**Kick-off: tracked underwater dredging robot**

We are a small firm building machines to order for contractors who clean tanks, ponds and box culverts. They want to stop sending divers in and to stop draining the site first. We need a hydraulic crawler with a tilting auger head, water jets and a 4 inch slurry pump. Plan for 40 a year, at a works cost under €25,000 each.

**Work**
- Clear at least 500 mm per pass.
- Deliver 80 m³/h against 15 m of head, and pass grains up to 15 mm.
- Cut 50 mm below track level, and lift the whole head 150 mm clear of the floor.
- Carry 40 kg of silt and hose pull at the front edge on level floor, head low or raised.
- Stand on 15° ramps with the head empty.
- Travel at 1.5 km/h or more.
- Keep mean ground pressure under 20 kPa, empty.

**Size and place**
- With the discharge hose off: 1,600 mm long, 800 wide and 1,000 high at most.
- Dry mass up to 350 kg.
- Fresh and brackish water, 10 m deep. The operator steers by camera and lights.
- Each customer brings a different sonar or instrument, so provide two places to fix one.

**Given connections**
- Shore hydraulic station, 22 kW, 16 MPa, five valve sections, ISO 7241-A couplings.
- Jet water at 40 bar, through a G1/4 port.
- 24 V, 10 A.
- 4 inch cam and groove discharge hose.

**Loads to survive**
- Auger jam, 300 N m; impeller torque, 53 N m.
- 2.5 bar in the pump.
- 1,500 N bump, straight back on the nose.
- 2,000 N at each of four lifting points.
- 1,000 N on a snagged hose coupling.

Customers repair these on site, so wearing parts must come off with hand tools.

**Design reasoning**

**Where the pump goes, and what that does to the balance**

The first question is where to put the pump. On shore it would have at most 10 m of atmospheric head to work with. At 80 m³/h a 4 inch hose runs at 2.8 m/s and costs about 8 m per 100 m (0.02 × 1,000 × 0.41 m), so any bank or long hose stops it. The pump goes under water. On the hull it would need a suction hose that bends each time the head tilts. I put it on the head, behind the auger, with a short welded throat.

That hangs weight out in front. Head and pump come to about 96 kg, and the nose is 595 mm ahead of the idlers, where the machine tips. With the parts summed at about 324 kg and the centre of mass 188 mm behind the idlers, it tips at 324 × 188 / 595 = 102 kg on the nose in air. Under water I estimate 79 kg, and 73 with the head raised, against the 40 asked.

Two hull decisions follow. A sealed hull box of 360 × 245 × 595 mm would displace about 52 litres and float off 52 kg behind the tipping line, so the hull floods. Its electrics sit in a small sealed pot. The rear wall is 19.05 mm plate, and five more plates of that stock, 25 kg together, are bolted under it as ballast. They weigh 22 kg under water and sit 702 mm behind the idlers, against 635 mm from them to the raised nose. Without them the raised-head figure would be 49 kg, and with a 3 mm wall as well, 11 kg lighter, about 39 kg.

Tracks beat wheels on a silt floor. Two 180 mm belts over a 648 mm wheelbase give 0.233 m², so 324 kg presses with 13.6 kPa. The ten-tooth sprockets advance 720 mm a turn, and 46 rpm gives 2.0 km/h. Each drive's 250 N m at a 115 mm pitch radius pulls 2.2 kN. A 15° ramp asks 0.82 kN of both together, so grip will run out before the motors do.

**Getting silt to the hose**

The head is 600 mm wide, as wide as the belts, so the tracks follow on cleared floor. A motor at the auger's end would either widen the head or shorten the auger. I stand one orbital motor upright in the middle, over a 2:1 bevel gearbox. The price is about 204 mm without flights at the centre, so one of the three jet nozzles aims at the floor ahead of it.

The two auger halves have opposite hands, 220 mm diameter and 124 mm pitch. At 120 rpm they sweep about 60 m³/h, roughly twice the solids in an 80 m³/h slurry of 40% silt. The motor's 80 cm³ at a 14.5 MPa relief gives 185 N m ideal. At 80% efficiency, doubled by the gears, that is about 295 N m at the auger. The pinion then sees 150 N m. Its two keys on a 22 mm shaft take 6.8 kN each over 30 × 2.5 mm, or 91 MPa if they share equally.

The grille's slots are 18 mm wide. The volute leaves about as much between impeller and cut-water, so what enters can leave. The 180 mm impeller at 2,300 rpm has a tip speed of 21.7 m/s, which is 24 m at shut-off. Its 23 cm³ motor gives 59 N m ideal at 16 MPa, against 53 peak.

Volute and impeller are sand-cast 42CrMo4, hardened against grit, and the wear plate is 450 HB steel. A stainless 420 back wall keeps slurry off the aluminium bearing housing. It holds the fixed half of a silicon carbide face seal; behind it lie an oil chamber and a lip seal.

**Tilting and holding the head**

One central cylinder would stand where the auger motor is, so I use two, one on each side, with 40 mm bore, 20 mm rod and 90 mm stroke. Lifting uses the rod side: 2 × 942 mm² × 10 MPa = 18.8 kN. The lever is 154 mm at working height but only 116 mm at the top, so the worst torque is 2.2 kN m. Head and payload need about 0.7 kN m there, even with the head's weight taken at the auger. A pilot-operated check valve locks the oil in. Shims locate the left pivot; the right pivot and both cylinders float sideways, because a welded frame won't hold all four in line.

**Making forty a year**

The cost aim rules out large castings and their patterns for hull or hood. Both are laser-cut 304 sheet, bent or rolled, then TIG-welded and passivated; bores that must line up are finished after welding. The aim also settles 304 over 316. I add five zinc anodes, but brackish silt left on the machine can still pit it. That stays open: either the customers agree to rinse it after each job, or the sheet becomes 316. Only the volute, impeller and gear drum are cast, since their shapes would waste most of a solid block. Shafts, pins and seal carriers are turned.

Belts, travel drives, motors, cylinders, gears, bearings and seals are bought. Wheels and auger run behind metal face seals in oil, because lip seals wear quickly in grit. Each idler sits in a fork that a jack bolt pushes forward, set with the guard off and the belt on. It moves 10 mm forward for tension and 35 mm back to free the belt.

**Ten oil lines and a drain**

Pump and auger lines end in four couplings on a plate over the deck; tilt and travel lines end in six in the rear wall. Coupling sizes follow the hoses: 1/2, 3/8 and 1/4 inch. The cases of the pump motor and both travel drives drain through a socket without a valve, which no working line fits, so no closed valve there can shut the cases in. Hoses to the head hang in loops between hull and head, and most enter through a trimmed window low in the front plate. Jet water runs through the rear rail and two hoses to the jet bar.

**Assembly and service**

The track frame comes first, with rollers, forks, drives and belts, then the hull on four M12 bolts. The ballast plates slide in from behind, between the travel drives and the hull, and two M12 bolts draw them up against the rear wall; they come out again before a travel drive is changed. The gearbox is built on the bench in two units: the drum is held in the hood, the neck is lowered onto it, and four tie bolts draw them together. The auger halves follow, then the pump as one unit. The head is pinned to the hull before the cylinders. Grille and end caps come off with hex keys, the volute also needs a spanner for the impeller's bolt, and an open hatch of 276 × 440 mm leaves valve and junction pot within reach.

**Check against the brief**

- Width cleared: 590 mm inside the end plates, but the 204 mm without flights in the middle relies on the jets and is to be tested.
- 80 m³/h at 15 m: to be tested. Grains to 15 mm: met, 18 mm slots.
- Head travel: met for reach and lift. The lip reaches about 69 mm below track level (the auger's flights only to track level), and the lowest part lifts over 200 mm. Whether the lip alone cuts 50 mm below the tracks is to be tested; if not, the flights need about 18° of down-tilt instead of 10, and the cylinders more stroke.
- 40 kg at the nose on level floor: met by estimate, 73 kg at worst, of which the ballast gives 24. It falls short of the loader rule of 35% of tipping load, which would allow 26 kg, a margin the brief doesn't ask for. A full head tips on about 16° of downslope under water, or 11° raised, so it must be carried low and on the level.
- 15° ramp, empty: met by estimate for tipping, 27°. Standing still isn't shown: it needs a grip of 0.27 on silt, and motors held only by counterbalance valves creep, so the drives may need parking brakes.
- Speed: met, 2.0 km/h. Mean ground pressure: met, 13.6 kPa; with a full head the weight moves to the front of the belts.
- Size: met. Length is about 1,460 mm at worst, with the head rising and the rear lamps turned down, width 687 over the guard bolts, height about 885 over the camera lead.
- Mass: not shown yet. My sum of parts is 324 kg with the ballast, only 7% under the limit, against 260 on the data sheet of a crawler of the same class, so the first machine gets weighed. Any excess must come off the head, not the ballast.
- 10 m depth: seals to be tested. Brackish water: to be tested.
- Camera and lights: fitted, but the camera sits 80 mm right of the middle, and the pump hides about the left half of the head's front edge. If a steering trial fails, the camera must move. Instrument mounts: met, two slotted arms.
- Given connections: met for the fittings and 24 V (1.4 A), missed for power: at full flow and relief pressure the five sections take 25 kW, not 22. Travel must be throttled while dredging. The buyer has yet to agree to that, and to a drain line straight to the station's tank.
- Auger jam: to be tested. The keys see 159 MPa at the bevel wheel and 200 MPa in the motor coupling's aluminium hub. Impeller torque: met at the keys, 96 MPa at worst against 205 for 304.
- Pump at 2.5 bar: about 4 MPa hoop stress in the 8 mm wall; the flat wear plate and the gasket are to be tested. Jet pipes at 40 bar: met, 20 MPa against the same 205.
- Nose bump: the cylinders hold its 490 N m with the head down, where the lever is longest (with head and payload 1.1 kN m, against at least 2.2); the grille is to be tested.
- Lifting points: to be proof-loaded before the first lift. The thin fender under each front lug would be the weak spot, so two 4.76 mm knees below it, in line with the lug's gussets, carry the 2,000 N into the hull's wall. At 48 mm from the wall that is 96 N m; over the 135 mm from the lug down to the knees' feet it loads the wall with 0.7 kN. The front lugs stand 260 mm behind the idlers, 72 mm behind the centre of mass; at 195 mm only 7 would be left. The eye bolts stay ahead of it, also with the hood full.
- Snagged coupling: to be tested. The plate sees 184 MPa against a yield of 205 if only one coupling's width of it works, but the thinner deck under it relies on the end gussets, whose share must be worked out before release.
- Hand-tool service: met for grille, end caps, volute and belts. Impeller, wear plate, auger halves, sprockets and rollers unbolt too, but the wheels' bearings and seals sit behind pressed collars, so site spares must be whole wheels.
- Cost: not costed; parts and hours must still be summed against the €25,000. Welded sheet, 304, three castings and bought drives serve it.

design.py (build123d, millimetres) builds the pieces and their assembly, and ends with product, the parts list, where each made piece names the folder of its shop programs. Its other words: bodies: what moves as one, the first standing still; joins: how the copies of a body hold; joints: a tree, each at 0 in the pose drawn; loops: pins that close a linkage; couples: gears, screws, belts and cables; rolls: how it runs on the floor; cables: drawn only; order: each copy with the way it comes from, and how far; show: about six seconds of the product at work; along: threaded on before the wire is fixed; digs: goes into the ground; yearly: how many are made in a year; spec: the ratings, loads, sizes and flows of such a product; drives: what moves each axis; tools: tool points with their payload. Part 1 of 5:

FILE: design.py
"""Tracked underwater dredging robot: hydraulic crawler with a tilting auger head, jets and a 4 inch slurry pump.

x runs across (left is +x), y to the rear, z up. The head has a frame of its own on the auger axis: x, u (rear) and w (along the motors).
"""
import math
from functools import cache

from build123d import *


# Stock sheet and plate, and the inside radii they are bent to
SHIM, T3, T4, T5, T6, T8, T10, T13, T16, T19 = 0.46, 3.04, 3.42, 4.76, 6.35, 7.94, 9.53, 12.7, 15.88, 19.05
R3, R5, R6 = 4, 6, 12
EDGE_BREAK = 0.3  # laser-cut edges are brushed or tumbled to this on both faces, and drawn square
SIDES = (1, -1)
PITCH = {3: 0.5, 5: 0.8, 6: 1, 8: 1.25, 10: 1.5, 12: 1.75}
CLEAR = {3: 3.4, 5: 5.5, 6: 6.6, 8: 9, 10: 11, 12: 13.5}
G14, G38, G12 = (13.157, 1.337), (16.662, 1.337), (20.955, 1.814)  # ISO 228 pipe threads: diameter, pitch
FINE10, FINE12, FINE16, FINE22 = (10, 1), (12, 1.5), (16, 1.5), (22, 1.5)
B6204, B6205, B3205, B32005, B32009 = (20, 47, 14), (25, 52, 15), (25, 52, 20.6), (25, 47, 15), (45, 75, 20)  # bore, outside, width
CUP_W = {B32005: 11.5, B32009: 15.5}  # ISO 355; the cones have the bearings' whole width
TIGHT, SNUG, SLIDE = 0.015, 0.006, 0.008  # a side, where a tapered bearing or a seal is pressed, where a ball bearing is, and where its outer ring slides
SMALL_SEAL, LARGE_SEAL = (38, 51, 20, 54), (55.5, 70, 22, 73.8)  # metal face seals, as in track rollers: bore, outside, width, recess
SEAL_GAP, SEAL_GRIP, COLLAR_BACK, COLLAR_WALL, WHEEL_SLEEVE, CAP_SLEEVE, OUTPUT_SLEEVE = 2, 1, 2, 3.5, 28, 32, 52
SEAL_TAIL, SEAL_FLANGE, SEAL_FLOAT, SEAL_RUBBER = 4, 2, 1, 3.5  # the iron ring's wall, its flange and the room behind it; from its lapped face to the rubber
RING_CORD, RING_GROOVE, RING_DEPTH, RING_LAND, SPIGOT = 3, 4.15, 2.35, 2.5, 10  # O-rings and the spigots that carry them
RING_LEAD, RING_LEAD_ANGLE = 2.5, 20  # ISO 3601-2 lead-in of each bore that such a ring enters
THIN_CORD, THIN_GROOVE, THIN_DEPTH = 2, 2.8, 1.55  # O-rings in open rebates
HOSE, DRIVE_HOSE, PILOT_HOSE, LEAD = 22, 18, 14, 6.4  # outside of the 1/2, 3/8 and 1/4 inch hoses, and of the leads
QUICK_PLUGS = {HOSE: 20.5, DRIVE_HOSE: 17.3, PILOT_HOSE: 11.8}  # ISO 7241-A plug of each hose's size

# Blind threads, as size and depth; spot faces, as diameter and depth
AXLE_THREAD, PIN_THREAD, PINION_THREAD, HUB_THREAD, MOTOR_THREAD, HOUSING_THREAD = (10, 19), (10, 17), (10, 19), (8, 18), (8, 17), (8, 13)
TIE_THREAD, COVER_THREAD, OUTLET_THREAD, LID_THREAD, BOARD_THREAD, ANODE_THREAD = (8, 16), (6, 14), (6, 11), (5, 11), (3, 6.5), (8, 14)
PLUG_FACE, CAP_COUNTERBORE = (22, 2), (11, 4.5)

# Belts: 180 x 72 x 28
TRACK_X, BELT_W, LINK, LINKS, TEETH = 210, 180, 72, 28, 10
CORD_R = LINK * TEETH / math.tau
WHEELBASE = (LINKS - TEETH) * LINK / 2
AXLE_Z, IDLER_Y = 138, 440
DRIVE_Y = IDLER_Y + WHEELBASE
BELT_IN, BELT_BACK, GUIDE_H = 107, 124, 18

# Track frame
BEAM_W, BEAM_Y, BEAM_Z, BEAM_WEB_Y = 136, (508, 965), (48, 175), 585
ROLLER_YS, ROLLER_D, ROLLER_WAIST = (610, 755, 900), 92, (52, 68)  # the waist clears the belt's guide lugs
ROLLER_Z = AXLE_Z - BELT_IN + ROLLER_D / 2
WHEEL_COLLAR, WHEEL_BORE, IDLER_HUB, AXLE_D, OIL_WAY, OIL_WAY_Z = 22, 40, 62, 26, 6, 20
SPOKES, SPOKE_W = 6, 15
BEAM_INSIDE, FORK_INSIDE = BEAM_W / 2 - T5, BEAM_W / 2 + 1
AXLE_SHIM, FORK_SHIM = (10.5, 50, 1), 0.91  # wheels and forks go in with 1 mm a side to spare; shims are then chosen to fill it
ROLLER_SPAN, IDLER_SPAN = BEAM_INSIDE - AXLE_SHIM[2], FORK_INSIDE - AXLE_SHIM[2]
FORK_BOLT_YS, FORK_BOLT_Z, TAKE_UP = (530, 600), 133, (10, 35)  # forward; back, to lift the belt's guide lugs over the idler
BRIDGE_Y, JACK_Y, JACK_Z, JACK_TOP = 585, 636, 196, 212
SKID_Y, SKID_H, SKID_RAMP, SKID_LEG = (560, 957), 14, (30, 9), 20
CROSS_YS, CROSS, CROSS_Z = (720, 850), 50, 133
BOX_WALL, BOX_CORNER = 3, 6
CROSS_HALF = TRACK_X - BEAM_W / 2
SADDLE_HALF, SADDLE_Y = 105, (600, 958)
DRIVE_PILOT, DRIVE_CIRCLE, DRIVE_FLANGE, DRIVE_BOLTS = 140, 157, 174, 8
DRIVE_PORT_XS, DRIVE_PORT_R, DRIVE_PORT_ANGLE, DRIVE_END, DRIVE_DRAIN_R = (70, 100), 64, 45, 52, 42

# Guards
GUARD_X, GUARD_Y, GUARD_Z, GUARD_FLAT = 338, (380, 1140), (22, 222), (490, 1030)
GUARD_BOLT_YS, GUARD_BOLT_Z, GUARD_BOLT_GAP, BRACKET_REACH = (695, 940), 117, 50, 25

# Hull
HULL_HALF, FLOOR_Z, DECK_Z, HULL_FRONT, HULL_REAR, RAKE = 180, 310, 555, 560, 1110, 20
WALL_Z = DECK_Z - T5
HATCH_HALF, HATCH_Y = 138, (605, 1045)
FENDER_X, FENDER_Z, SKIRT_Z, FENDER_SLOPE, FENDER_MID, FENDER_HALF = 295, 445, 335, 30, 831, 254
FLOOR_BAR_YS, FLOOR_BAR, HULL_BOLT_X, EQUIPMENT_Y = (630, 925), (340, 60, 32), 64, 790
STERN = HULL_REAR + T19
BALLAST, BALLAST_HALF, BALLAST_Y, BALLAST_BOLT_X, BALLAST_THREAD = 5, 108, (1065, 1220), 30, (12, 28)  # plates under the rear wall, clear of belts and drives
SHELF_Z, REAR_SHELF_Z = 540, 472
LUG_YS, LUG_X, LUG_Z, LUG_CIRCLE = (700, 1030), 228, 535, 50  # the front pair stands behind the centre of mass
LUG_HALF, GUSSET_Y, KNEE_FOOT = 42, 26, 400
EYE_BOLT_Y = 475  # ahead of the centre of mass, also with the hood full
COUPLER_X, COUPLER_YS, COUPLER_Z = 168, range(765, 916, 50), 586
COUPLER_ENDS, COUPLER_TOP, GUSSET_FOOT = (COUPLER_YS[0] - 34, COUPLER_YS[-1] + 34), COUPLER_Z + 20, 450
REAR_COUPLERS = ((-54, 500), (54, 500), (-110, 440), (-58, 440), (58, 440), (110, 440))  # x, z
DRAIN_AT, SOCKET_AT, BULKHEAD_THREAD = (0, 440), (0, 505), 30
HOSE_WINDOW, HOSE_WINDOW_AT, FLOOR_WINDOW, FLOOR_WINDOW_Y = (300, 90, 25), 80, (260, 95, 25), 1012
SILT_WINDOW_W, SILT_WINDOWS = 300, ((550, 70), (716, 90), (852, 66))  # y and length
LAMP_LEAD, CAMERA_LEAD, GROMMET_D = (28, 532), (510, 470), 12.5  # x, z; y, z

# Lamps, mast and camera
LAMP_D, LAMP_W, LAMP_H, LAMP_PIVOT, LAMP_BOLT_GAP = 118, 124, 78, 28, 26  # the bezel swings through between the yoke's legs
FRONT_LAMP, REAR_LAMP = (213, 410), (157, 1196)
MAST_D, MAST_WALL, MAST_X, MAST_Y, MAST_TOP = 30, 2, -FRONT_LAMP[0], 562, 830
MAST_FOOT, MAST_FOOT_Z, MAST_WAY = (58, 54), SHELF_Z + T8, 20
ARM_END, ARM_W, ARM_H, ARM_SLOT, STRIP_GAP = 20, 52, 42, (-43, 27, 90), 64  # the slot's x, height and length
RAIL_ARM_X, RAIL_ARM_Z, RAIL_ARM = -188, 630, (106, 24, 46)  # the middle of its slot; length, width and height
CAMERA_X, CAMERA_W, CAMERA_H, CAMERA_DOWN = -80, 58, 50, 30

# Jet water: 20 mm tube in DIN 3015 clamps
PIPE_D, PIPE_WALL, PIPE_BEND = 20, 2, 45
CLAMP_L, CLAMP_W, CLAMP_H, CLAMP_GAP, CLAMP_COVER = 50, 30, 36, 33, 3
FEED_SEAT_X, FEED_CLAMP_Y, FEED_Y, FEED_TOP, COCK_Z = 254, 815, (560, 965), 685, 570
JET_U, JET_HALF, JET_CLAMP_X, NOZZLE_XS, NOZZLE_DOWN = -78, 305, 94, (-160, 0, 160), 40
BOSS_SPIGOT, BOSS_SEAT, BOSS_TOP, BOSS_BORE, BOSS_THREAD = 10, 10, 28, 6, 10

# Tilt axis and cylinders
AUGER_Z, LEAN = 180, 12
PIVOT, ANCHOR, ROD_EYE = (430, 405), (336, 532), (-55, 188)  # y, z; y, z; u, w
TILT_UP, TILT_DOWN = 25, 10
ARM_X, ARM_HALF, CHEEK_HALF = 213, 22, 33
PIN_D, BOSS_D, BOSS_L, BUSH_D, BUSH_FLANGE = 20, 38, 46, 25, 2
PIN_TIP = 16  # stepped down, where a pin is clamped in the inner plate
PIVOT_SHIM, EYE_FLOAT = (20.2, 28, 3), 2.5  # shims locate the left pivot; the right one and both cylinders float, and take up the welding tolerance
RAM_BORE, RAM_ROD, RAM_OD, RAM_STROKE, RAM_SHUT, RAM_EYE_W = 40, 20, 50, 90, 323, 24
RAM_PORTS, RAM_PORT_H, RAM_GLAND = (60, 212), 38, 240

# Head
HEAD_HALF, HOOD_R = 300, 133
HOOD_HALF = HEAD_HALF - T5
LIP_ANGLES, LIP_LENGTHS, NOSE = (72, -66), (146, 144), (-151, -33)
SLOTS, SLOT_PITCH, SLOT_W, SLOT_L, SLOT_WEB = 20, 27.5, 18, 54, 8
GRILLE_SCREW_XS, GRILLE_EDGE, GRILLE_TAB = range(-280, 281, 112), 13, (283, 130)
PEDESTAL, PEDESTAL_TOP, PEDESTAL_T = 130, 252, 8
PEDESTAL_GAP = 0.5  # all round the tube, in the pump deck's notch
THROAT_HALF, THROAT_ANGLES, THROAT_REAR = 70, (-42, 32), 278
CAP_D, CAP_T, CAP_SPIGOT, CAP_CIRCLE = 112, 14, 62, 88
CAP_PLUGS = ((0, 0), (-16, 0))  # the oil is filled up to the middle one, and drained by the lower
NECK_WINDOW = (50, 65)  # half its width and the angle of its rear edge

# Auger and its bevel gearbox
AUGER_D, AUGER_PITCH, CORE_D, CORE_WALL, CORE_X, FLIGHT_X, FLIGHTS = 220, 124, 76.1, 2, (100, 290), 102, 3
BUFFER = (32, 45, 5)  # takes up the welded head's tolerance, and keeps each half against its outer bearing
HEX, HEX_PLAY, HEX_X, JOURNAL_X, END_BEARING_X, AUGER_HUB, CORE_VENT = 27, 0.4, 51, 264, 288, (44, 40), (29, 0, 7)
HEX_SOCKET, HEX_RELIEF = 40, (32.5, 8)  # depth of the output shaft's sockets; diameter and width of the undercut that takes the broach's chips
CIRCLIP, CIRCLIP_GROOVE, CIRCLIP_LAND = (23.9, 30, 1.2), 1.3, 1.7  # DIN 471 25 x 1.2 as fitted: bore, outside, thickness; its groove's width, and the shaft beyond it
CAP_SEAL_X, CIRCLIP_X = JOURNAL_X + COLLAR_BACK + SMALL_SEAL[2], END_BEARING_X + B6205[2]
CAP_SEAT = CIRCLIP_X + CIRCLIP_GROOVE + CIRCLIP_LAND
MODULE, PINION_TEETH, WHEEL_TEETH, FACE = 4, 16, 32, 24
DRUM_D, DRUM_BORE, DRUM_HALF, DRUM_CIRCLE, DRUM_BOLTS = 167, 134, 52, 149, 5
DRUM_PAD, DRUM_STOCK, COVER_D = (47, 94), 3, 164  # the pad's half width and height
ANODE_PAD = (20, 90)  # half width and height
NECK_D, NECK_SPIGOT, NECK_BORE, NECK_FOOT, LEVEL_W = 84, 75, 70, DRUM_PAD[1] + SHIM, 132
NECK_PILOT, NECK_COLLAR, NECK_WAIST, WAIST_W = 94, 93, 66, (107, 157)
DRUM_DOWEL, FLANGE_DOWEL, DOWEL_CIRCLE, DOWEL_FIT = (4, 12), (6, 16), 85, 0.02  # their holes are reamed so much under in one piece, and over in the other
GEAR_SEAT, OUTPUT_HALF, COVER_T, CUP_SHIM = 48, 95, 8, 0.5
OUTPUT_SEAL_X, OUTPUT_COLLAR_X = OUTPUT_HALF - COLLAR_BACK - LARGE_SEAL[2], GEAR_SEAT + B32009[2]
WHEEL_X, PINION_TOE, PINION_BORE, PINION_KEY_W, PUMP_KEY_Z = 23, 43, 22, 64, 40
WHEEL_KEY_Z, KEY_TURNS, PINION_SEATS = (WHEEL_X + GEAR_SEAT) / 2, (0, 180), (84, 149)
FLANGE_TOP, FLANGE_CIRCLE = 270, 112
ORBIT_PILOT, ORBIT_BOLTS, ORBIT_PORT = 82.55, 106.4, (18, 50, 40)  # SAE A two-bolt flange
AUGER_JAWS, PUMP_JAWS = (65, 35, 20), (55, 30, 18)  # jaw couplings of sizes 28 and 24: outside, a hub's length, gap
COUPLING_W, JAW, SET_SCREW = 168, 30, 12
SHAFT_D, HUB_BORE = 25, 20
WHEEL_KEY, COUPLING_KEY, PINION_KEY, HUB_KEY = (10, 8, 22, 4.5), (8, 7, 28, 4), (6, 6, 36, 3.5), (6, 6, 28, 3.5)  # DIN 6885: width, height, length, depth in the shaft

# Slurry pump; heights from the volute's foot
PUMP_U, PUMP_DECK_W = 217, 122
DECK_WINDOWS = ((124, -88, 78, 112), (-135, -88, 56, 112), (0, 94, 110, 36))  # x, y, width, length; they lighten the head
GASKET, GASKET_STOP = 2, (8.4, 16, 1.6)  # squeezed down to the washers in its holes, which also set the vanes' gap
PUMP_W = PUMP_DECK_W + T8 + T6 + GASKET_STOP[2]
OUTLET, OUTLET_R, OUTLET_BORE, OUTLET_CIRCLE = (112, -96), 73, 100, 131
SPIRAL_R, SPIRAL_STEP, SPIRAL_START, VOLUTE_WALL = 120, 5, -41, 8  # the cut-water passes what the grille passes
VOLUTE_ROOM, VOLUTE_H, VOLUTE_TOP, DRAFT = 60, 68, 82, 1.5
EARS, EAR_R, EAR_H = ((130, -2), (92, 95), (-7, 135), (-95, 99), (-140, 0), (-92, -109), (36, -140), (177, -151), (177, -41)), 11, 14
EYE_D, IMPELLER_D, VANES, BACK_VANES, VANE_H, SHROUD_T, HUB_Z = 100, 180, 4, 6, 36, 8, (14, 57)
HOUSING_D, HOUSING_FOOT = 148, VOLUTE_TOP + 4  # it stands on the seal plate's rim
CHAMBER_D, CHAMBER_SPIGOT, CHAMBER_BORE, CHAMBER_ROOF, CHAMBER_TOP = 98, 75, 73, 120, 128  # the seals' oil chamber
LIP_SEAL, LIP_BOSS, LIP_Z = (25, 42, 7), 50, 104  # the lip seal hangs in a boss, under the oil's level
HOUSING_SPIGOT, HOUSING_CIRCLE, HOUSING_TOP, HOUSING_FLANGE, HOUSING_BODY = 90, 126, 248, 14, 78
PUMP_SEATS, PUMP_COUPLING_Z, DRAIN_Z, FILL_Z, PLUG_ANGLE = (124, 210), 236, 107.5, 113, 135
LANTERN_SPIGOT, RETAINER_Z = 68, (231, 234)
LANTERN_TOP, LANTERN_CIRCLE, MOTOR_PILOT, MOTOR_CIRCLE = 323, 129, 80, 100  # ISO 3019-2 80 B4 flange
CAMLOCK_D, CAMLOCK_TOP, CAMLOCK_GROOVE = 119.6, 68, (109.5, 9.5, 44)  # EN 14420-7 DN 100: root, radius, height
CAM_PIN_R, CAM_PIN_D, CAM_W, CAMLOCK_SEAL = 68, 8, 12, 6.4
CAMLOCK_TURN, CAMLOCK_MARK = 95, (136, 4, 1)  # both arms swing clear over these two marks: circle, diameter, depth

# Junction pot
POT_X, POT_D, POT_BORE, POT_H, POT_FLOOR = -60, 124, 100, 52, 10
POT_FOOT, POT_FOOT_D, POT_CIRCLE, LID_CIRCLE, LID_T = 6, 150, 138, 112, 8
GLANDS, GLAND_CIRCLE = 6, 64
BOARD, BOARD_T, BOARD_CIRCLE, BOARD_LIFT = 92, 1.6, 78, 5

# Zinc anodes, which waste away in place of the aluminium housings
HULL_ANODE, HULL_ANODE_BOLTS, HULL_ANODE_Z = (200, 65, 30), 110, 352
DISC_ANODE, ANODE_SEAT, ANODE_STUD, THROAT_ANODE = (70, 14), (22, 8), 20, (225, 65)  # diameter and height; a seat's diameter and thickness; length; u, w

# Bought units and fittings
PISTON = (62, 62)  # where the cylinder's bore begins, and the piston's length with its guide
MOTOR_H, RETURN_PORT, DRAIN_PORT, CHECK_L = 145, (44, 62), (44, 40), 108
TAIL_L, ELBOW_H, ELBOW_L, BANJO_H, BANJO_L, JET_TAIL_L, JET_CORNER, COUPLER_IN = 58, 46, 72, 10, 62, 92, 20, 62
DRAIN_CROSS_W, DRAIN_CROSS_L = 28, 42
VALVE_X, VALVE_BOLTS, VALVE_H = 78, 104, 48
VALVE_OUTS, VALVE_INS, VALVE_DEPTH, VALVE_PORT_Z = (-36, -12, 12, 36), (-24, 24), 44, 36

BASE, TOP = (Align.CENTER, Align.CENTER, Align.MIN), (Align.CENTER, Align.CENTER, Align.MAX)
X, Y, Z = Vector(1, 0, 0), Vector(0, 1, 0), Vector(0, 0, 1)


def sin(a): return math.sin(math.radians(a))
def cos(a): return math.cos(math.radians(a))
def tan(a): return math.tan(math.radians(a))
def polar(r, a): return r * cos(a), r * sin(a)
def circle_of(d, count, first=0): return [polar(d / 2, first + 360 * k / count) for k in range(count)]
def turned(points, a): return [(x * cos(a) - y * sin(a), x * sin(a) + y * cos(a)) for x, y in points]


DRIVE_HOLES, DRUM_HOLES, CAP_HOLES = circle_of(DRIVE_CIRCLE, DRIVE_BOLTS, 22.5), circle_of(DRUM_CIRCLE, DRUM_BOLTS, 270), circle_of(CAP_CIRCLE, 4, 45)
FLANGE_HOLES, TIE_HOLES = circle_of(FLANGE_CIRCLE, 2, 72) + circle_of(FLANGE_CIRCLE, 2, 108), circle_of(FLANGE_CIRCLE, 4, 45)
DOWEL_HOLES, FLANGE_DOWEL_AT, ANODE_HOLES = circle_of(DOWEL_CIRCLE, 2), polar(FLANGE_CIRCLE / 2, 90), circle_of(HULL_ANODE_BOLTS, 2)
ORBIT_HOLES, VALVE_HOLES, CAMLOCK_MARKS = circle_of(ORBIT_BOLTS, 2), circle_of(VALVE_BOLTS, 2), circle_of(CAMLOCK_MARK[0], 2, CAMLOCK_TURN)
YOKE_HOLES, STRIP_HOLES, MAST_HOLES = circle_of(LAMP_BOLT_GAP, 2), circle_of(STRIP_GAP, 2), [(s * (MAST_FOOT[0] / 2 - 8), k * (MAST_FOOT[1] / 2 - 8)) for s in SIDES for k in SIDES]
HOUSING_HOLES, LANTERN_HOLES, MOTOR_HOLES, OUTLET_HOLES = circle_of(HOUSING_CIRCLE, 4), circle_of(LANTERN_CIRCLE, 4, 45), circle_of(MOTOR_CIRCLE, 4, 45), circle_of(OUTLET_CIRCLE, 6)
POT_HOLES, LID_HOLES, GLAND_HOLES, BOARD_HOLES = circle_of(POT_CIRCLE, 2), circle_of(LID_CIRCLE, 4, 45), circle_of(GLAND_CIRCLE, GLANDS), circle_of(BOARD_CIRCLE, 4, 45)


def frame(origin, z_dir, x_dir=None):
    return (Plane(origin, x_dir, z_dir) if x_dir else Plane(origin, z_dir=z_dir)).location


def across(x, y, z, side=1):
    """Own z points to that side, own x to the rear."""
    return frame((x, y, z), side * X, Y)


HEAD = Location((0, 0, AUGER_Z), (-LEAN, 0, 0))
PUMP = HEAD * Pos(0, PUMP_U, PUMP_W)
HEAD_PIVOT = tuple((HEAD.inverse() * Pos(0, *PIVOT)).position)[1:]
ROD_AT = (HEAD * Pos(0, *ROD_EYE)).position
RAM_WAY = (ROD_AT - Vector(0, *ANCHOR)).normalized()
RAM_LENGTH = (ROD_AT - Vector(0, *ANCHOR)).length
LIP_ROOTS = [Vector(polar(HOOD_R, a)) for a in LIP_ANGLES]
LIP_WAYS = [Vector(polar(1, a + 90 * s)) for a, s in zip(LIP_ANGLES, SIDES)]
LIP_ENDS = [root + way * length for root, way, length in zip(LIP_ROOTS, LIP_WAYS, LIP_LENGTHS)]
HOOD_CORNER = polar(HOOD_R / cos((LIP_ANGLES[0] - LIP_ANGLES[1]) / 2), sum(LIP_ANGLES) / 2)
# The grille's two inner faces: x across, y from the lip to the nose, z outward
GRILLE_FACES = [Plane((0, end.X, end.Y), -s * X, (-s * X).cross(Vector(0, NOSE[0] - end.X, NOSE[1] - end.Y))) for end, s in zip(LIP_ENDS, SIDES)]


def fender_z(x):
    return FENDER_Z + (FENDER_X - x) * tan(FENDER_SLOPE)


def hull_front(z):
    return HULL_FRONT - (DECK_Z - z) * tan(RAKE)


def fender_front(z):
    return FENDER_MID - FENDER_HALF - (FENDER_Z - z) * tan(RAKE)


FEED_X = FEED_SEAT_X + (T16 + CLAMP_H / 2) * sin(FENDER_SLOPE)
FEED_Z = fender_z(FEED_SEAT_X) + (T16 + CLAMP_H / 2) * cos(FENDER_SLOPE)
JET_W = PEDESTAL_TOP + CLAMP_H / 2
EQUIPMENT_Z = FLOOR_Z + T3 + T8


# ---------------------------------------------------------------- sketches and features that many pieces share

def outline(points, plane=Plane.XY):
    """A closed outline; a third number rounds that corner."""
    with BuildSketch(plane) as sketch:
        Polygon(*[p[:2] for p in points], align=None)
        for x, y, *radius in points:
            if radius and radius[0]:
                fillet(sketch.vertices().sort_by_distance((x, y, 0))[0], radius[0])
    face = sketch.sketch.face()
    return face if face.normal_at().dot(plane.z_dir) > 0 else -face


def half_section(points):
    """Radius and height round a turned piece; a third number chamfers that corner."""
    corners = []
    for before, here, after in zip(points[-1:] + points[:-1], points, points[1:] + points[:1]):
        corner = Vector(here[:2])
        ways = [(Vector(p[:2]) - corner).normalized() * here[2] for p in (before, after)] if len(here) > 2 else [Vector()]
        corners += [tuple(corner + way)[:2] for way in ways]
    return outline(corners, Plane.XZ)


def folded(points, thickness, radius, plane):
    """The section of bent sheet whose outside runs counter-clockwise through the points."""
    path = [Vector(p) for p in points]
    lefts = [Z.cross(b - a).normalized() for a, b in zip(path, path[1:])]
    mitres = [(a + b) / (1 + a.dot(b)) for a, b in zip(lefts[:1] + lefts, lefts + lefts[-1:])]
    bent = [0 < k < len(path) - 1 for k in range(len(path))]
    outer = [(p.X, p.Y, (radius + thickness) * b) for p, b in zip(path, bent)]
    inner = [(*tuple(p + m * thickness)[:2], radius * b) for p, m, b in zip(path, mitres, bent)]
    return outline(outer + inner[::-1], plane)


def ring_groove(d, z):
    """Corners of an O-ring groove in a spigot for a bore d, rising from z."""
    return [(d / 2 - 0.05, z), (d / 2 - RING_DEPTH, z), (d / 2 - RING_DEPTH, z + RING_GROOVE), (d / 2 - 0.05, z + RING_GROOVE)]


def lead_in(d, face, out=1):
    """Corners of the cone that eases an O-ring into a bore d, from its face inward."""
    return [(d / 2 + RING_LEAD * tan(RING_LEAD_ANGLE), face), (d / 2, face - out * RING_LEAD)]


def ring_bore(d, depth):
    """A bore for a spigot with an O-ring."""
    add(Solid.revolve(half_section([(0, 0), *lead_in(d, 0), (d / 2, -depth), (0, -depth)]), 360, Axis.Z), mode=Mode.SUBTRACT)


def rebate(r, top):
    """Corners of an O-ring's open rebate round a spigot of radius r, inward from the face at top."""
    return [(r + THIN_GROOVE, top), (r + THIN_GROOVE, top - THIN_DEPTH), (r, top - THIN_DEPTH, 0.5)]


def drilled(d, depth):
    Cylinder(d / 2, depth, align=TOP, mode=Mode.SUBTRACT)


def tapped(d, depth):
    """A blind thread, with the core drilled three pitches further."""
    drilled(d, depth)
    drilled(round(d - PITCH[d], 1), depth + 3 * PITCH[d])


def keyseat(key, shaft_d, z):
    width, _, length, depth = key
    with BuildSketch(Plane((shaft_d / 2 - depth, 0, z), Z, X)) as sketch:
        SlotOverall(length, width)
    return sketch.sketch


def keyway(key, shaft_d, z0, z1):
    width, height, _, depth = key
    with Locations((0, 0, z0)):
        Box(shaft_d / 2 - depth + height + 0.3, width, z1 - z0, align=(Align.MIN, Align.CENTER, Align.MIN), mode=Mode.SUBTRACT)


def hexagon(flats, z0, z1):
    with BuildSketch(Plane.XY.offset(z0)) as sketch:
        RegularPolygon(flats / 2, 6, major_radius=False)
    return Solid.extrude(sketch.face().moved(Pos(0, 0, z0)), (0, 0, z1 - z0))


def tube(outside, bore, z0, z1, edge=0.5):
    with BuildPart() as piece:
        revolve(half_section([(bore / 2, z0, edge), (outside / 2, z0, edge), (outside / 2, z1, edge), (bore / 2, z1, edge)]))
    return piece.part


def seal_depth(seal):
    return (seal[2] - SEAL_GAP) / 2


def seal_recess(seal, floor, r):
    """Corners of the recess for one half of a face seal, from its mouth down to the floor and in to radius r."""
    return [(seal[3] / 2, floor + seal_depth(seal), 0.5), (seal[3] / 2, floor), (r, floor)]


def seal_collar(seal, sleeve_d, shaft_d, length, recess=True):
    """Pressed on its shaft with retaining compound. The sleeve's nose at z = 0 bears on a bearing; the cup carries one half of a face seal."""
    bore, rim, floor = shaft_d / 2 - TIGHT, seal[3] / 2 + COLLAR_WALL, length - COLLAR_BACK
    mouth = floor - seal_depth(seal)
    with BuildPart() as collar:
        revolve(half_section([(bore, 0, 0.5), (sleeve_d / 2, 0, 0.2), (sleeve_d / 2, mouth), (rim, mouth, 0.5), (rim, length, 0.5), (bore, length, 0.5)]))
        if recess:
            revolve(half_section([(sleeve_d / 2, mouth), (seal[3] / 2, mouth), (seal[3] / 2, floor), (sleeve_d / 2, floor)]), mode=Mode.SUBTRACT)
    return collar.part


def plate(points, thickness, holes=()):
    """Flat plate on z = 0; holes are (x, y, d)."""
    with BuildPart() as piece:
        extrude(outline(points), thickness)
        for x, y, d in holes:
            with Locations((x, y)):
                Hole(d / 2)
    return piece.part


def oblong(x0, x1, y0, y1, radius=2):
    return [(x0, y0, radius), (x1, y0, radius), (x1, y1, radius), (x0, y1, radius)]


# ---------------------------------------------------------------- track frame and wheels

def make_track_beam():
    half = BEAM_W / 2
    with BuildPart() as beam:
        extrude(folded([(half, BEAM_Z[0]), (half, BEAM_Z[1]), (-half, BEAM_Z[1]), (-half, BEAM_Z[0])], T5, R5, Plane.XZ.offset(-BEAM_Y[1])), BEAM_Y[1] - BEAM_Y[0])
        shoulder = BEAM_Z[1] - R5 - T5 - 4
        extrude(outline([(BEAM_Y[0] - 10, shoulder), (BEAM_WEB_Y, shoulder, 3), (BEAM_WEB_Y, BEAM_Z[1] + 10), (BEAM_Y[0] - 10, BEAM_Z[1] + 10)], Plane.YZ), BEAM_W, both=True, mode=Mode.SUBTRACT)
        with BuildSketch(Plane.YZ):
            with Locations([(y, ROLLER_Z) for y in ROLLER_YS]):
                Circle(CLEAR[10] / 2)
            with Locations([(y, FORK_BOLT_Z) for y in FORK_BOLT_YS], [(y, CROSS_Z) for y in CROSS_YS]):  # fork bolts; vents of the cross tubes
                Circle(CLEAR[12] / 2)
            with Locations([((a + b) / 2, BEAM_Z[0]) for a, b in zip(ROLLER_YS, ROLLER_YS[1:])]):  # silt falls out here
                RectangleRounded(90, 56, 20)
            with Locations((sum(CROSS_YS) / 2, CROSS_Z - 8)):
                RectangleRounded(60, 44, 15)
        extrude(amount=BEAM_W, both=True, mode=Mode.SUBTRACT)
        with BuildSketch(Plane.XY.offset(BEAM_Z[1])):
            with Locations((0, sum(CROSS_YS) / 2 + 20)):  # for hosing the rollers down
                SlotOverall(250, 84, rotation=90)
        extrude(amount=-T5, mode=Mode.SUBTRACT)
    return beam.part


def make_cross_tube():
    with BuildPart() as piece:
        with BuildSketch(Plane.YZ):
            RectangleRounded(CROSS, CROSS, BOX_CORNER)
            RectangleRounded(CROSS - 2 * BOX_WALL, CROSS - 2 * BOX_WALL, BOX_CORNER - BOX_WALL, mode=Mode.SUBTRACT)
        extrude(amount=CROSS_HALF, both=True)
    return piece.part


def make_saddle():
    foot = CROSS_Z + CROSS / 2
    with BuildPart() as saddle:
        extrude(folded([(SADDLE_HALF, foot), (SADDLE_HALF, FLOOR_Z), (-SADDLE_HALF, FLOOR_Z), (-SADDLE_HALF, foot)], T6, R6, Plane.XZ.offset(-SADDLE_Y[1])), SADDLE_Y[1] - SADDLE_Y[0])
        with BuildSketch(Plane.YZ):
            for end, toe in zip(SADDLE_Y, (CROSS_YS[0] - 40, CROSS_YS[1] + 40)):
                Polygon((end, foot), (toe, foot), (end, FLOOR_Z - 45), align=None)
            with Locations((sum(CROSS_YS) / 2, foot + 65)):
                SlotOverall(170, 80)
        extrude(amount=SADDLE_HALF, both=True, mode=Mode.SUBTRACT)
        with Locations([(s * HULL_BOLT_X, y) for s in SIDES for y in FLOOR_BAR_YS]):
            Hole(CLEAR[12] / 2)
        with BuildSketch(Plane.XY.offset(FLOOR_Z)):
            with Locations((0, sum(FLOOR_BAR_YS) / 2)):
                RectangleRounded(140, 230, 30)
        extrude(amount=-T6, mode=Mode.SUBTRACT)
    return saddle.part


def make_drive_plate():  # laps on the beam and butts against the rear cross tube
    neck, nose = BEAM_Y[1] - DRIVE_Y, CROSS_YS[1] + CROSS / 2 - DRIVE_Y
    with BuildPart() as piece:
        with BuildSketch():
            Circle(93)
            Polygon((0, -84), (0, 80), (-25, 80), (neck, 26), (nose, 26), (nose, -44), (neck - 42, -44), (neck, -84), align=None)
            Circle(DRIVE_PILOT / 2 + 0.2, mode=Mode.SUBTRACT)
        extrude(amount=T13)
        with Locations(DRIVE_HOLES):
            Hole(CLEAR[10] / 2)
    return piece.part


def make_guard_bracket():
    reach = GUARD_X - T3 - TRACK_X - BEAM_W / 2
    with BuildPart() as bracket:
        extrude(folded([(-reach, -BRACKET_REACH), (0, -BRACKET_REACH), (0, 14)], T5, R5, Plane.XY), 37, both=True)
        with Locations([across(0, 0, s * GUARD_BOLT_GAP / 2) for s in SIDES]):
            drilled(CLEAR[8], T5)
    return bracket.part


def make_jack_block():
    height = JACK_TOP - BEAM_Z[1]
    return plate([(-22, 0), (22, 0), (22, height, 8), (-22, height, 8)], T16, [(0, JACK_Z - BEAM_Z[1], 12)])


def make_belt_skid():  # carries the belt's top run between its guide lugs; it stands on the jack block and the beam
    (front, rear), (ramp, drop), top = SKID_Y, SKID_RAMP, AXLE_Z + BELT_IN - 0.5
    under = top - SKID_H
    return plate([(front, under, 2), (JACK_Y, under, 4), (JACK_Y, JACK_TOP), (JACK_Y + T16, JACK_TOP), (JACK_Y + T16, under, 4), (rear - SKID_LEG, under, 8), (rear - SKID_LEG, BEAM_Z[1]), (rear, BEAM_Z[1]),
                  (rear, top - drop, 2), (rear - ramp, top, 40), (front + ramp, top, 40), (front, top - drop, 2)], T8)


def fork_plate(nose):
    tail = FORK_BOLT_YS[1] + 26 - IDLER_Y
    with BuildPart() as piece:
        extrude(outline([*nose, (BRIDGE_Y + 16 - IDLER_Y, 78, 4), (tail, 25, 6), (tail, -35, 6)]), T5)
        Hole(CLEAR[10] / 2)
        with BuildSketch():
            with Locations([(y - IDLER_Y + (TAKE_UP[0] - TAKE_UP[1]) / 2, FORK_BOLT_Z - AXLE_Z) for y in FORK_BOLT_YS]):
                SlotCenterToCenter(sum(TAKE_UP), CLEAR[12])
        extrude(amount=T5, mode=Mode.SUBTRACT)
    return piece.part


def make_fork_plate(): return fork_plate([(60, -45, 30), (20, -85, 45), (-45, -85, 45), (-85, -45, 45), (-85, 45, 45), (-40, 90, 45), (65, 90, 12)])
def make_inner_fork_plate(): return fork_plate([(-36, -35, 30), (-36, 35, 30), (90, 45, 30), (BRIDGE_Y - 8 - IDLER_Y, 78, 4)])


def make_fork_shim():  # of bronze, so that the fork slides without galling; its sheet is chosen to fit
    return plate(oblong(FORK_BOLT_YS[0] - 20, FORK_BOLT_YS[1] + 20, -24, 24, 4), FORK_SHIM, [(y, 0, CLEAR[12]) for y in FORK_BOLT_YS])


def make_fork_bridge():
    return plate(oblong(-FORK_INSIDE, FORK_INSIDE, -18, JACK_TOP - JACK_Z, 0), T10)


def wheel_seat(span): return span - WHEEL_COLLAR - B6204[2]
def wheel_half(span): return span - WHEEL_COLLAR + seal_depth(SMALL_SEAL)


def wheel_bore(span):
    """Two 6204 seats, each behind the recess of a face seal; the room between them is full of oil."""
    r, seat = B6204[1] / 2 - SNUG, wheel_seat(span)
    upper = [*seal_recess(SMALL_SEAL, seat + B6204[2], r), (r, seat), (WHEEL_BORE / 2, seat)]
    return upper + [(p[0], -p[1], *p[2:]) for p in upper[::-1]]


def make_roller():
    r, waist, inner = ROLLER_D / 2, ROLLER_WAIST[0] / 2, ROLLER_WAIST[1] / 2
    half = [(waist, inner), (r, inner), (r, wheel_half(ROLLER_SPAN), 1.5)]
    with BuildPart() as roller:
        revolve(half_section([*[(p[0], -p[1], *p[2:]) for p in half[::-1]], *half, *wheel_bore(ROLLER_SPAN)]))
    return roller.part


def make_idler_hub():
    r, half = IDLER_HUB / 2, wheel_half(IDLER_SPAN)
    with BuildPart() as hub:
        revolve(half_section([(r, -half, 1), (r, -T13 / 2 - 5), (r + 3, -T13 / 2 - 5), (r + 3, -T13 / 2), (r, -T13 / 2), (r, half, 1), *wheel_bore(IDLER_SPAN)]))
    return hub.part


def make_idler_disc():
    side = [(x, x * tan(180 / SPOKES) - SPOKE_W / 2 / cos(180 / SPOKES), 8) for x in (IDLER_HUB / 2 + 12, BELT_IN - 22)]
    window = outline([*side, (BELT_IN - 12, 0, 70), *[(x, -y, r) for x, y, r in side[::-1]]])
    with BuildPart() as disc:
        with BuildSketch():
            Circle(BELT_IN)
            with PolarLocations(0, SPOKES):
                add(window, mode=Mode.SUBTRACT)
        extrude(amount=T13 / 2, both=True)
        Hole(IDLER_HUB / 2 + 0.25)
    return disc.part


def axle(span):
    """The wheel is filled through the oil way in one end, which the axle bolt then shuts."""
    r, end, seat = B6204[0] / 2 + SNUG, span - 0.1, wheel_seat(span)
    with BuildPart() as piece:
        revolve(half_section([(0, -end), (r, -end, 1), (r, -seat), (AXLE_D / 2, -seat), (AXLE_D / 2, seat), (r, seat), (r, end, 1), (0, end)]))
        with Locations([frame((0, 0, s * end), s * Z) for s in SIDES]):
            tapped(*AXLE_THREAD)
        with Locations((0, 0, end)):
            drilled(OIL_WAY, end - OIL_WAY_Z + OIL_WAY)
        with Locations(frame((AXLE_D / 2, 0, OIL_WAY_Z), X)):
            drilled(OIL_WAY - 1, AXLE_D / 2)
    return piece.part


def make_roller_axle(): return axle(ROLLER_SPAN)
def make_idler_axle(): return axle(IDLER_SPAN)
def make_wheel_collar(recess=True): return seal_collar(SMALL_SEAL, WHEEL_SLEEVE, B6204[0], WHEEL_COLLAR, recess)


def make_sprocket():
    tooth = outline([(100, -19), (BELT_BACK, -7, 4), (BELT_BACK, 7, 4), (100, 19)])
    with BuildPart() as sprocket:
        with BuildSketch():
            Circle(BELT_IN)
            with PolarLocations(0, TEETH, start_angle=90):
                add(tooth)
            Circle(DRIVE_PILOT / 2 + 0.2, mode=Mode.SUBTRACT)
        extrude(amount=T13 / 2, both=True)
        with Locations(DRIVE_HOLES):
            Hole(CLEAR[10] / 2)
    return sprocket.part


@cache
def make_left_guard():
    (front, rear), (low, high) = GUARD_Y, GUARD_Z
    crease, hem = high - R3 - T3, low + R3 + T3
    with BuildPart() as guard:
        extrude(folded([(-22, low), (0, low), (0, high), (-22, high)], T3, R3, Plane.XZ.offset(-GUARD_FLAT[1])), GUARD_FLAT[1] - GUARD_FLAT[0])
        extrude(outline([(front, hem, 60), (rear, hem, 60), (rear, 175, 45), (GUARD_FLAT[1], crease), (GUARD_FLAT[0], crease), (front, 175, 45)], Plane.YZ), -T3)
        for tip, size in ((430, 34), (510, 24)):  # chevrons
            extrude(outline([(tip, 100), (tip + size, 100 - size), (tip + size + 14, 100 - size), (tip + 16, 100), (tip + size + 14, 100 + size), (tip + size, 100 + size)], Plane.YZ), -T3, mode=Mode.SUBTRACT)
        with Locations([across(0, y, GUARD_BOLT_Z + s * GUARD_BOLT_GAP / 2) for y in GUARD_BOLT_YS for s in SIDES]):
            drilled(CLEAR[8], T3)
    return guard.part


def make_right_guard():
    with BuildPart() as guard:
        mirror(make_left_guard(), Plane.YZ)
    return guard.part


# ---------------------------------------------------------------- hull

def make_hull_tub():
    crease = FLOOR_Z + R3 + T3
    with BuildPart() as tub:
        extrude(folded([(-HULL_HALF, WALL_Z), (-HULL_HALF, FLOOR_Z), (HULL_HALF, FLOOR_Z), (HULL_HALF, WALL_Z)], T3, R3, Plane.XZ.offset(-HULL_REAR)), HULL_REAR - hull_front(crease))
        extrude(outline([(hull_front(crease), crease), (hull_front(WALL_Z), WALL_Z), (hull_front(crease), WALL_Z)], Plane.YZ), HULL_HALF, both=True, mode=Mode.SUBTRACT)
        with BuildSketch(Plane.XY.offset(FLOOR_Z)):
            with Locations([(s * HULL_BOLT_X, y) for s in SIDES for y in FLOOR_BAR_YS]):
                Circle(CLEAR[12] / 2)
            with Locations((0, FLOOR_WINDOW_Y)):  # way for the drive hoses; the hull floods and drains through it
                RectangleRounded(*FLOOR_WINDOW)
            for y, length in SILT_WINDOWS:  # silt falls out between the bars
                with Locations((0, y)):
                    RectangleRounded(SILT_WINDOW_W, length, 25)
        extrude(amount=T3, mode=Mode.SUBTRACT)
    return tub.part


def make_hull_front():
    length = (WALL_Z - FLOOR_Z - T3 * sin(RAKE)) / cos(RAKE)
    with BuildPart() as piece:
        extrude(outline(oblong(-HULL_HALF, HULL_HALF, 0, length, 0)), T3)
        with BuildSketch():
            with Locations((0, HOSE_WINDOW_AT)):
                RectangleRounded(*HOSE_WINDOW)
        extrude(amount=T3, mode=Mode.SUBTRACT)
    return piece.part


def make_hull_rear():  # a heavy bulkhead, which balances the head
    holes = [(*p, FINE22[0] + 0.5) for p in (*REAR_COUPLERS, DRAIN_AT)] + [(*SOCKET_AT, FINE16[0] + 0.5)] + [(s * LAMP_LEAD[0], LAMP_LEAD[1], GROMMET_D) for s in SIDES]
    holes += [(x, HULL_ANODE_Z, 8) for x, _ in ANODE_HOLES]
    with BuildPart() as wall:
        add(plate(oblong(-HULL_HALF, HULL_HALF, FLOOR_Z, WALL_Z, 0), T19, holes))
        with Locations([frame((s * BALLAST_BOLT_X, FLOOR_Z, T19 / 2), -Y) for s in SIDES]):  # in its lower edge, for the ballast
            tapped(*BALLAST_THREAD)
    return wall.part


def make_ballast_plate():
    return plate(oblong(-BALLAST_HALF, BALLAST_HALF, *BALLAST_Y, 5), T19, [(s * BALLAST_BOLT_X, STERN - T19 / 2, CLEAR[12]) for s in SIDES])


def make_deck_frame():
    middle = sum(HATCH_Y) / 2
    holes = [(s * (HATCH_HALF + 20), middle + k * 110, 6) for s in SIDES for k in range(-2, 3)] + [(x, y, 6) for x in (-70, 70) for y in (HATCH_Y[0] - 20, HATCH_Y[1] + 20)]
    with BuildPart() as deck:
        add(plate(oblong(-HULL_HALF, HULL_HALF, hull_front(WALL_Z) - 5, STERN, 3), T5, holes))
        extrude(outline(oblong(-HATCH_HALF, HATCH_HALF, *HATCH_Y, 6)), T5, mode=Mode.SUBTRACT)
    return deck.part


def make_fender():
    root = HULL_HALF + T3 * sin(FENDER_SLOPE)
    crease = FENDER_Z - (R3 + T3) * tan((90 - FENDER_SLOPE) / 2)
    slope = Plane((FENDER_X, 0, FENDER_Z), (-cos(FENDER_SLOPE), 0, sin(FENDER_SLOPE)), (sin(FENDER_SLOPE), 0, cos(FENDER_SLOPE)))
    half = lambda z: FENDER_MID - fender_front(z)
    run, start = (FENDER_X - root) / cos(FENDER_SLOPE), FENDER_Z - crease
    waist = half(FENDER_Z + start * sin(FENDER_SLOPE))
    with BuildPart() as fender:
        extrude(folded([(FENDER_X, SKIRT_Z), (FENDER_X, FENDER_Z), (root, fender_z(root))], T3, R3, Plane.XZ), waist, both=True)
        for s in SIDES:
            extrude(outline([(s * waist, SKIRT_Z), (s * half(SKIRT_Z), SKIRT_Z), (s * waist, crease)], Plane.YZ.offset(FENDER_X)), -T3)
            extrude(outline([(start, s * waist), (run, s * half(fender_z(root))), (run, s * waist)], slope), -T3, mode=Mode.SUBTRACT)
    return fender.part


def make_fender_end():
    rise, drop = (fender_z(HULL_HALF) - FENDER_Z) / cos(RAKE), (FENDER_Z - SKIRT_Z) / cos(RAKE)
    return plate([(0, 0, 4), (HULL_HALF - FENDER_X, rise), (HULL_HALF - FENDER_X, rise - drop), (0, -drop, 3)], T3)


def cheek(pin_d, *holes):
    back = lambda z: fender_front(z) - T3 / cos(RAKE)
    top, (y, z) = SHELF_Z - T6, ANCHOR
    return plate([(back(352), 352), (back(top), top), (y + 36, top), (y + 18, z + 26, 20), (y - 26, z + 26, 25), (y - 26, z - 20, 26), (PIVOT[0] - 35, 362, 45)], T5, [(*PIVOT, pin_d), (*ANCHOR, pin_d), *holes])


def make_outer_cheek(): return cheek(PIN_D)
def make_inner_cheek(): return cheek(PIN_TIP, (*CAMERA_LEAD, GROMMET_D))


def make_lamp_shelf():  # either one can take the mast
    holes = [(x, FRONT_LAMP[1], 6) for x, _ in YOKE_HOLES] + [(x, MAST_Y + y, 6) for x, y in MAST_HOLES] + [(0, MAST_Y, MAST_WAY), (0, EYE_BOLT_Y, CLEAR[12])]
    return plate(oblong(-CHEEK_HALF, CHEEK_HALF, ANCHOR[0] + 40, MAST_Y + MAST_FOOT[1] / 2 + 1, 3), T6, holes)


def make_rear_shelf():
    holes = [(x, REAR_LAMP[1], 6) for x, _ in YOKE_HOLES]
    return plate([(-23, STERN), (23, STERN), (23, REAR_LAMP[1] + 18, 6), (-23, REAR_LAMP[1] + 18, 6)], T6, holes)


def make_lifting_lug():  # a four-leg sling takes the front pair and the two eye bolts; the rear pair takes the tether's stocking
    root = HULL_HALF - LUG_X
    return plate([(root, -LUG_HALF), (31, -LUG_HALF, 24), (31, LUG_HALF, 24), (root, LUG_HALF)], T8, [(0, 0, 28), *[(*p, 6) for p in circle_of(LUG_CIRCLE, 4, 45)]])


def make_lug_gusset():  # one on each side of the eye, clear of the shackle
    heel, toe = HULL_HALF + 4, LUG_X - 5
    return plate([(heel, LUG_Z), (heel, fender_z(heel)), (toe, fender_z(toe)), (LUG_X + 16, LUG_Z)], T5)


def make_lug_knee():  # under the fender, in line with a front lug's gusset; it carries the sling's pull into the hull's wall
    wall, toe, under = HULL_HALF, LUG_X - 5, lambda x: fender_z(x) - T3 / cos(FENDER_SLOPE)
    return plate([(wall, KNEE_FOOT), (wall + 6, KNEE_FOOT), (toe, under(toe) - 8), (toe, under(toe)), (wall + 5, under(wall + 5)), (wall, under(wall) - 6)], T5)


def make_floor_bar():  # a channel that carries the walls' load in to the saddle
    length, width, height = FLOOR_BAR
    with BuildPart() as bar:
        extrude(folded([(-width / 2, height), (-width / 2, 0), (width / 2, 0), (width / 2, height)], T5, R5, Plane.YZ), length / 2, both=True)
        with Locations([(s * HULL_BOLT_X, 0) for s in SIDES]):
            Hole(CLEAR[12] / 2)
    return bar.part


def make_equipment_bar():
    holes = [(x + s * gap / 2, 0, 6) for x, gap in ((POT_X, POT_CIRCLE), (VALVE_X, VALVE_BOLTS)) for s in SIDES]
    return plate(oblong(-170, 170, -18, 18), T8, holes)


def make_clamp_base():
    return plate(oblong(-CLAMP_L / 2 - 4, CLAMP_L / 2 + 4, -CLAMP_W / 2 - 2, CLAMP_W / 2 + 2), T16, [(s * CLAMP_GAP / 2, 0, 6) for s in SIDES])


def make_coupler_plate():  # holds the hose ends that lie over the deck
    y0, y1 = COUPLER_ENDS
    return plate([(y0, DECK_Z), (y1, DECK_Z), (y1, COUPLER_TOP, 6), (y0, COUPLER_TOP, 6)], T6, [(y, COUPLER_Z, FINE22[0] + 0.5) for y in COUPLER_YS])

def make_coupler_gusset():  # backs each end of that plate, and reaches round the hatch's edge to the hull's wall
    wall, edge, spine, top = HULL_HALF - T3, HATCH_HALF - 1, HATCH_HALF - 10, COUPLER_TOP - 6
    low, high = WALL_Z - 0.4, DECK_Z
    return plate([(wall, GUSSET_FOOT), (wall, low - 5), (wall - 5, low), (edge, low), (edge, high), (COUPLER_X - 5, high), (COUPLER_X, high + 5), (COUPLER_X, top), (COUPLER_X - 6, top, 3),
                  (spine, high + 8, 8), (spine, low - 10, 8), (wall - 6, GUSSET_FOOT, 3)], T5)


def make_feed_pipe():
    half = [(FEED_X, FEED_Y[0], FEED_Z), (FEED_X, FEED_Y[1], FEED_Z), (FEED_X, FEED_Y[1], FEED_TOP)]
    with BuildPart() as pipe:
        with BuildLine():
            FilletPolyline(*half, *[(-x, y, z) for x, y, z in half[::-1]], radius=PIPE_BEND)
        with BuildSketch(Plane(half[0], X, Y)):
            Circle(PIPE_D / 2)
            Circle(PIPE_D / 2 - PIPE_WALL, mode=Mode.SUBTRACT)
        sweep()
        with Locations(frame((0, FEED_Y[1] + PIPE_D / 2, FEED_TOP), Y), frame((FEED_X + PIPE_D / 2, FEED_Y[1], COCK_Z), X)):
            drilled(BOSS_SPIGOT, PIPE_D / 2)
    return pipe.part


def make_pipe_boss():
    r, floor = BOSS_SPIGOT / 2 - 0.1, BOSS_TOP - BOSS_THREAD
    with BuildPart() as boss:
        revolve(half_section([(BOSS_BORE / 2, 6.5), (r, 6.5, 0.3), (r, BOSS_SEAT), (7, BOSS_SEAT), (9.5, BOSS_SEAT + 3), (9.5, BOSS_TOP, 0.5),
                              (G14[0] / 2, BOSS_TOP), (G14[0] / 2, floor), (5.9, floor), (5.9, floor - 2.5), (BOSS_BORE / 2, floor - 4.2)]))
    return boss.part


def yoke(width, height, slant=0):
    """Its two bolts clamp a lamp or the camera at any tilt."""
    half = width / 2 + T5
    leg = [(half - slant, 0), *[(half, slant)] * (slant > 0), (half, height)]
    with BuildPart() as bracket:
        extrude(folded([(-x, z) for x, z in leg[::-1]] + leg, T5, R5, Plane.XZ), 13, both=True)
        with Locations([across(s * width / 2, 0, height, s) for s in SIDES]):
            Cylinder(13, T5, align=BASE)
        with Locations(across(0, 0, height), YOKE_HOLES):
            Hole(CLEAR[6] / 2)
    return bracket.part


def make_lamp_bracket(): return yoke(LAMP_W, LAMP_H, 32)  # its slanted corners clear the jet hose
def make_camera_bracket(): return yoke(CAMERA_W, CAMERA_H)


def make_mast():
    with BuildPart() as mast:
        Cylinder(MAST_D / 2, MAST_TOP - MAST_FOOT_Z, align=BASE)
        Hole(MAST_D / 2 - MAST_WALL)
    return mast.part


def make_mast_foot():
    x, y = (size / 2 for size in MAST_FOOT)
    return plate(oblong(-x, x, -y, y, 8), T8, [(0, 0, GROMMET_D), *[(*p, CLEAR[6]) for p in MAST_HOLES]])


def make_camera_arm():
    half, (slot_x, slot_z, slot_l) = ARM_W / 2, ARM_SLOT
    with BuildPart() as arm:
        extrude(folded([(-half, ARM_H), (-half, 0), (half, 0)], T5, R5, Plane.YZ.offset(-22)), ARM_END - MAST_X + 22)
        with BuildSketch(Plane.XZ.offset(half)):
            with Locations((slot_x - MAST_X, slot_z)):
                SlotOverall(slot_l, 7)
        extrude(amount=-T5, mode=Mode.SUBTRACT)
        with Locations([(CAMERA_X - MAST_X + x, y) for x, y in YOKE_HOLES]):
            Hole(6 / 2)
        Hole(GROMMET_D / 2)  # the camera's lead goes down the mast
    return arm.part


def make_arm_end():
    return plate([(-ARM_W / 2, 0, R5 + T5), (ARM_W / 2, 0), (ARM_W / 2, ARM_H, 6), (-ARM_W / 2, ARM_H)], T3)


def make_rail_arm():  # a second slotted seat, whose tab laps on the feed pipe's right riser
    (length, width, height), tab = RAIL_ARM, -FEED_X - PIPE_D / 2 - RAIL_ARM_X
    low, high = -16, height - 16
    with BuildPart() as arm:
        extrude(folded([(width, high), (0, high), (0, low)], T3, R3, Plane.YZ), length / 2, both=True)
        extrude(outline([(0, low), (0, -low), (tab, -low, 4), (tab, low, 4)], Plane.XZ), -T3)
        with BuildSketch(Plane.XZ):
            SlotOverall(ARM_SLOT[2], 7)
        extrude(amount=-T3, mode=Mode.SUBTRACT)
    return arm.part


def make_arm_strip():  # clamps a sonar's bracket to an arm's slot
    return plate(oblong(-STRIP_GAP / 2 - 10, STRIP_GAP / 2 + 10, -9, 9, 4), T3, [(*p, CLEAR[6]) for p in STRIP_HOLES])


def make_junction_pot():
    with BuildPart() as pot:
        revolve(half_section([(0, 0), (POT_FOOT_D / 2, 0, 0.5), (POT_FOOT_D / 2, POT_FOOT, 0.5), (POT_D / 2, POT_FOOT), (POT_D / 2, POT_H, 0.5), *lead_in(POT_BORE, POT_H), (POT_BORE / 2, POT_FLOOR), (0, POT_FLOOR)]))
        with Locations(POT_HOLES):
            Hole(CLEAR[6] / 2)
        with Locations([(*p, POT_H) for p in LID_HOLES]):
            tapped(*LID_THREAD)
        with Locations([(*p, POT_FLOOR) for p in BOARD_HOLES]):
            tapped(*BOARD_THREAD)
    return pot.part


def make_junction_lid():
    r = POT_BORE / 2 - 0.05
    with BuildPart() as lid:
        revolve(half_section([(0, 0), (44, 0), (44, -SPIGOT), (r, -SPIGOT, 0.8), *ring_groove(POT_BORE, RING_LAND - SPIGOT), (r, 0), (POT_D / 2, 0, 0.5), (POT_D / 2, LID_T, 0.5), (0, LID_T)]))
        with Locations(LID_HOLES):
            Hole(CLEAR[5] / 2)
        with Locations(GLAND_HOLES):
            Hole(FINE12[0] / 2)
    return lid.part


def make_junction_board():
    with BuildPart() as board:
        Cylinder(BOARD / 2, BOARD_T, align=BASE)
        with Locations(BOARD_HOLES):
            Hole(3.2 / 2)
    return board.part
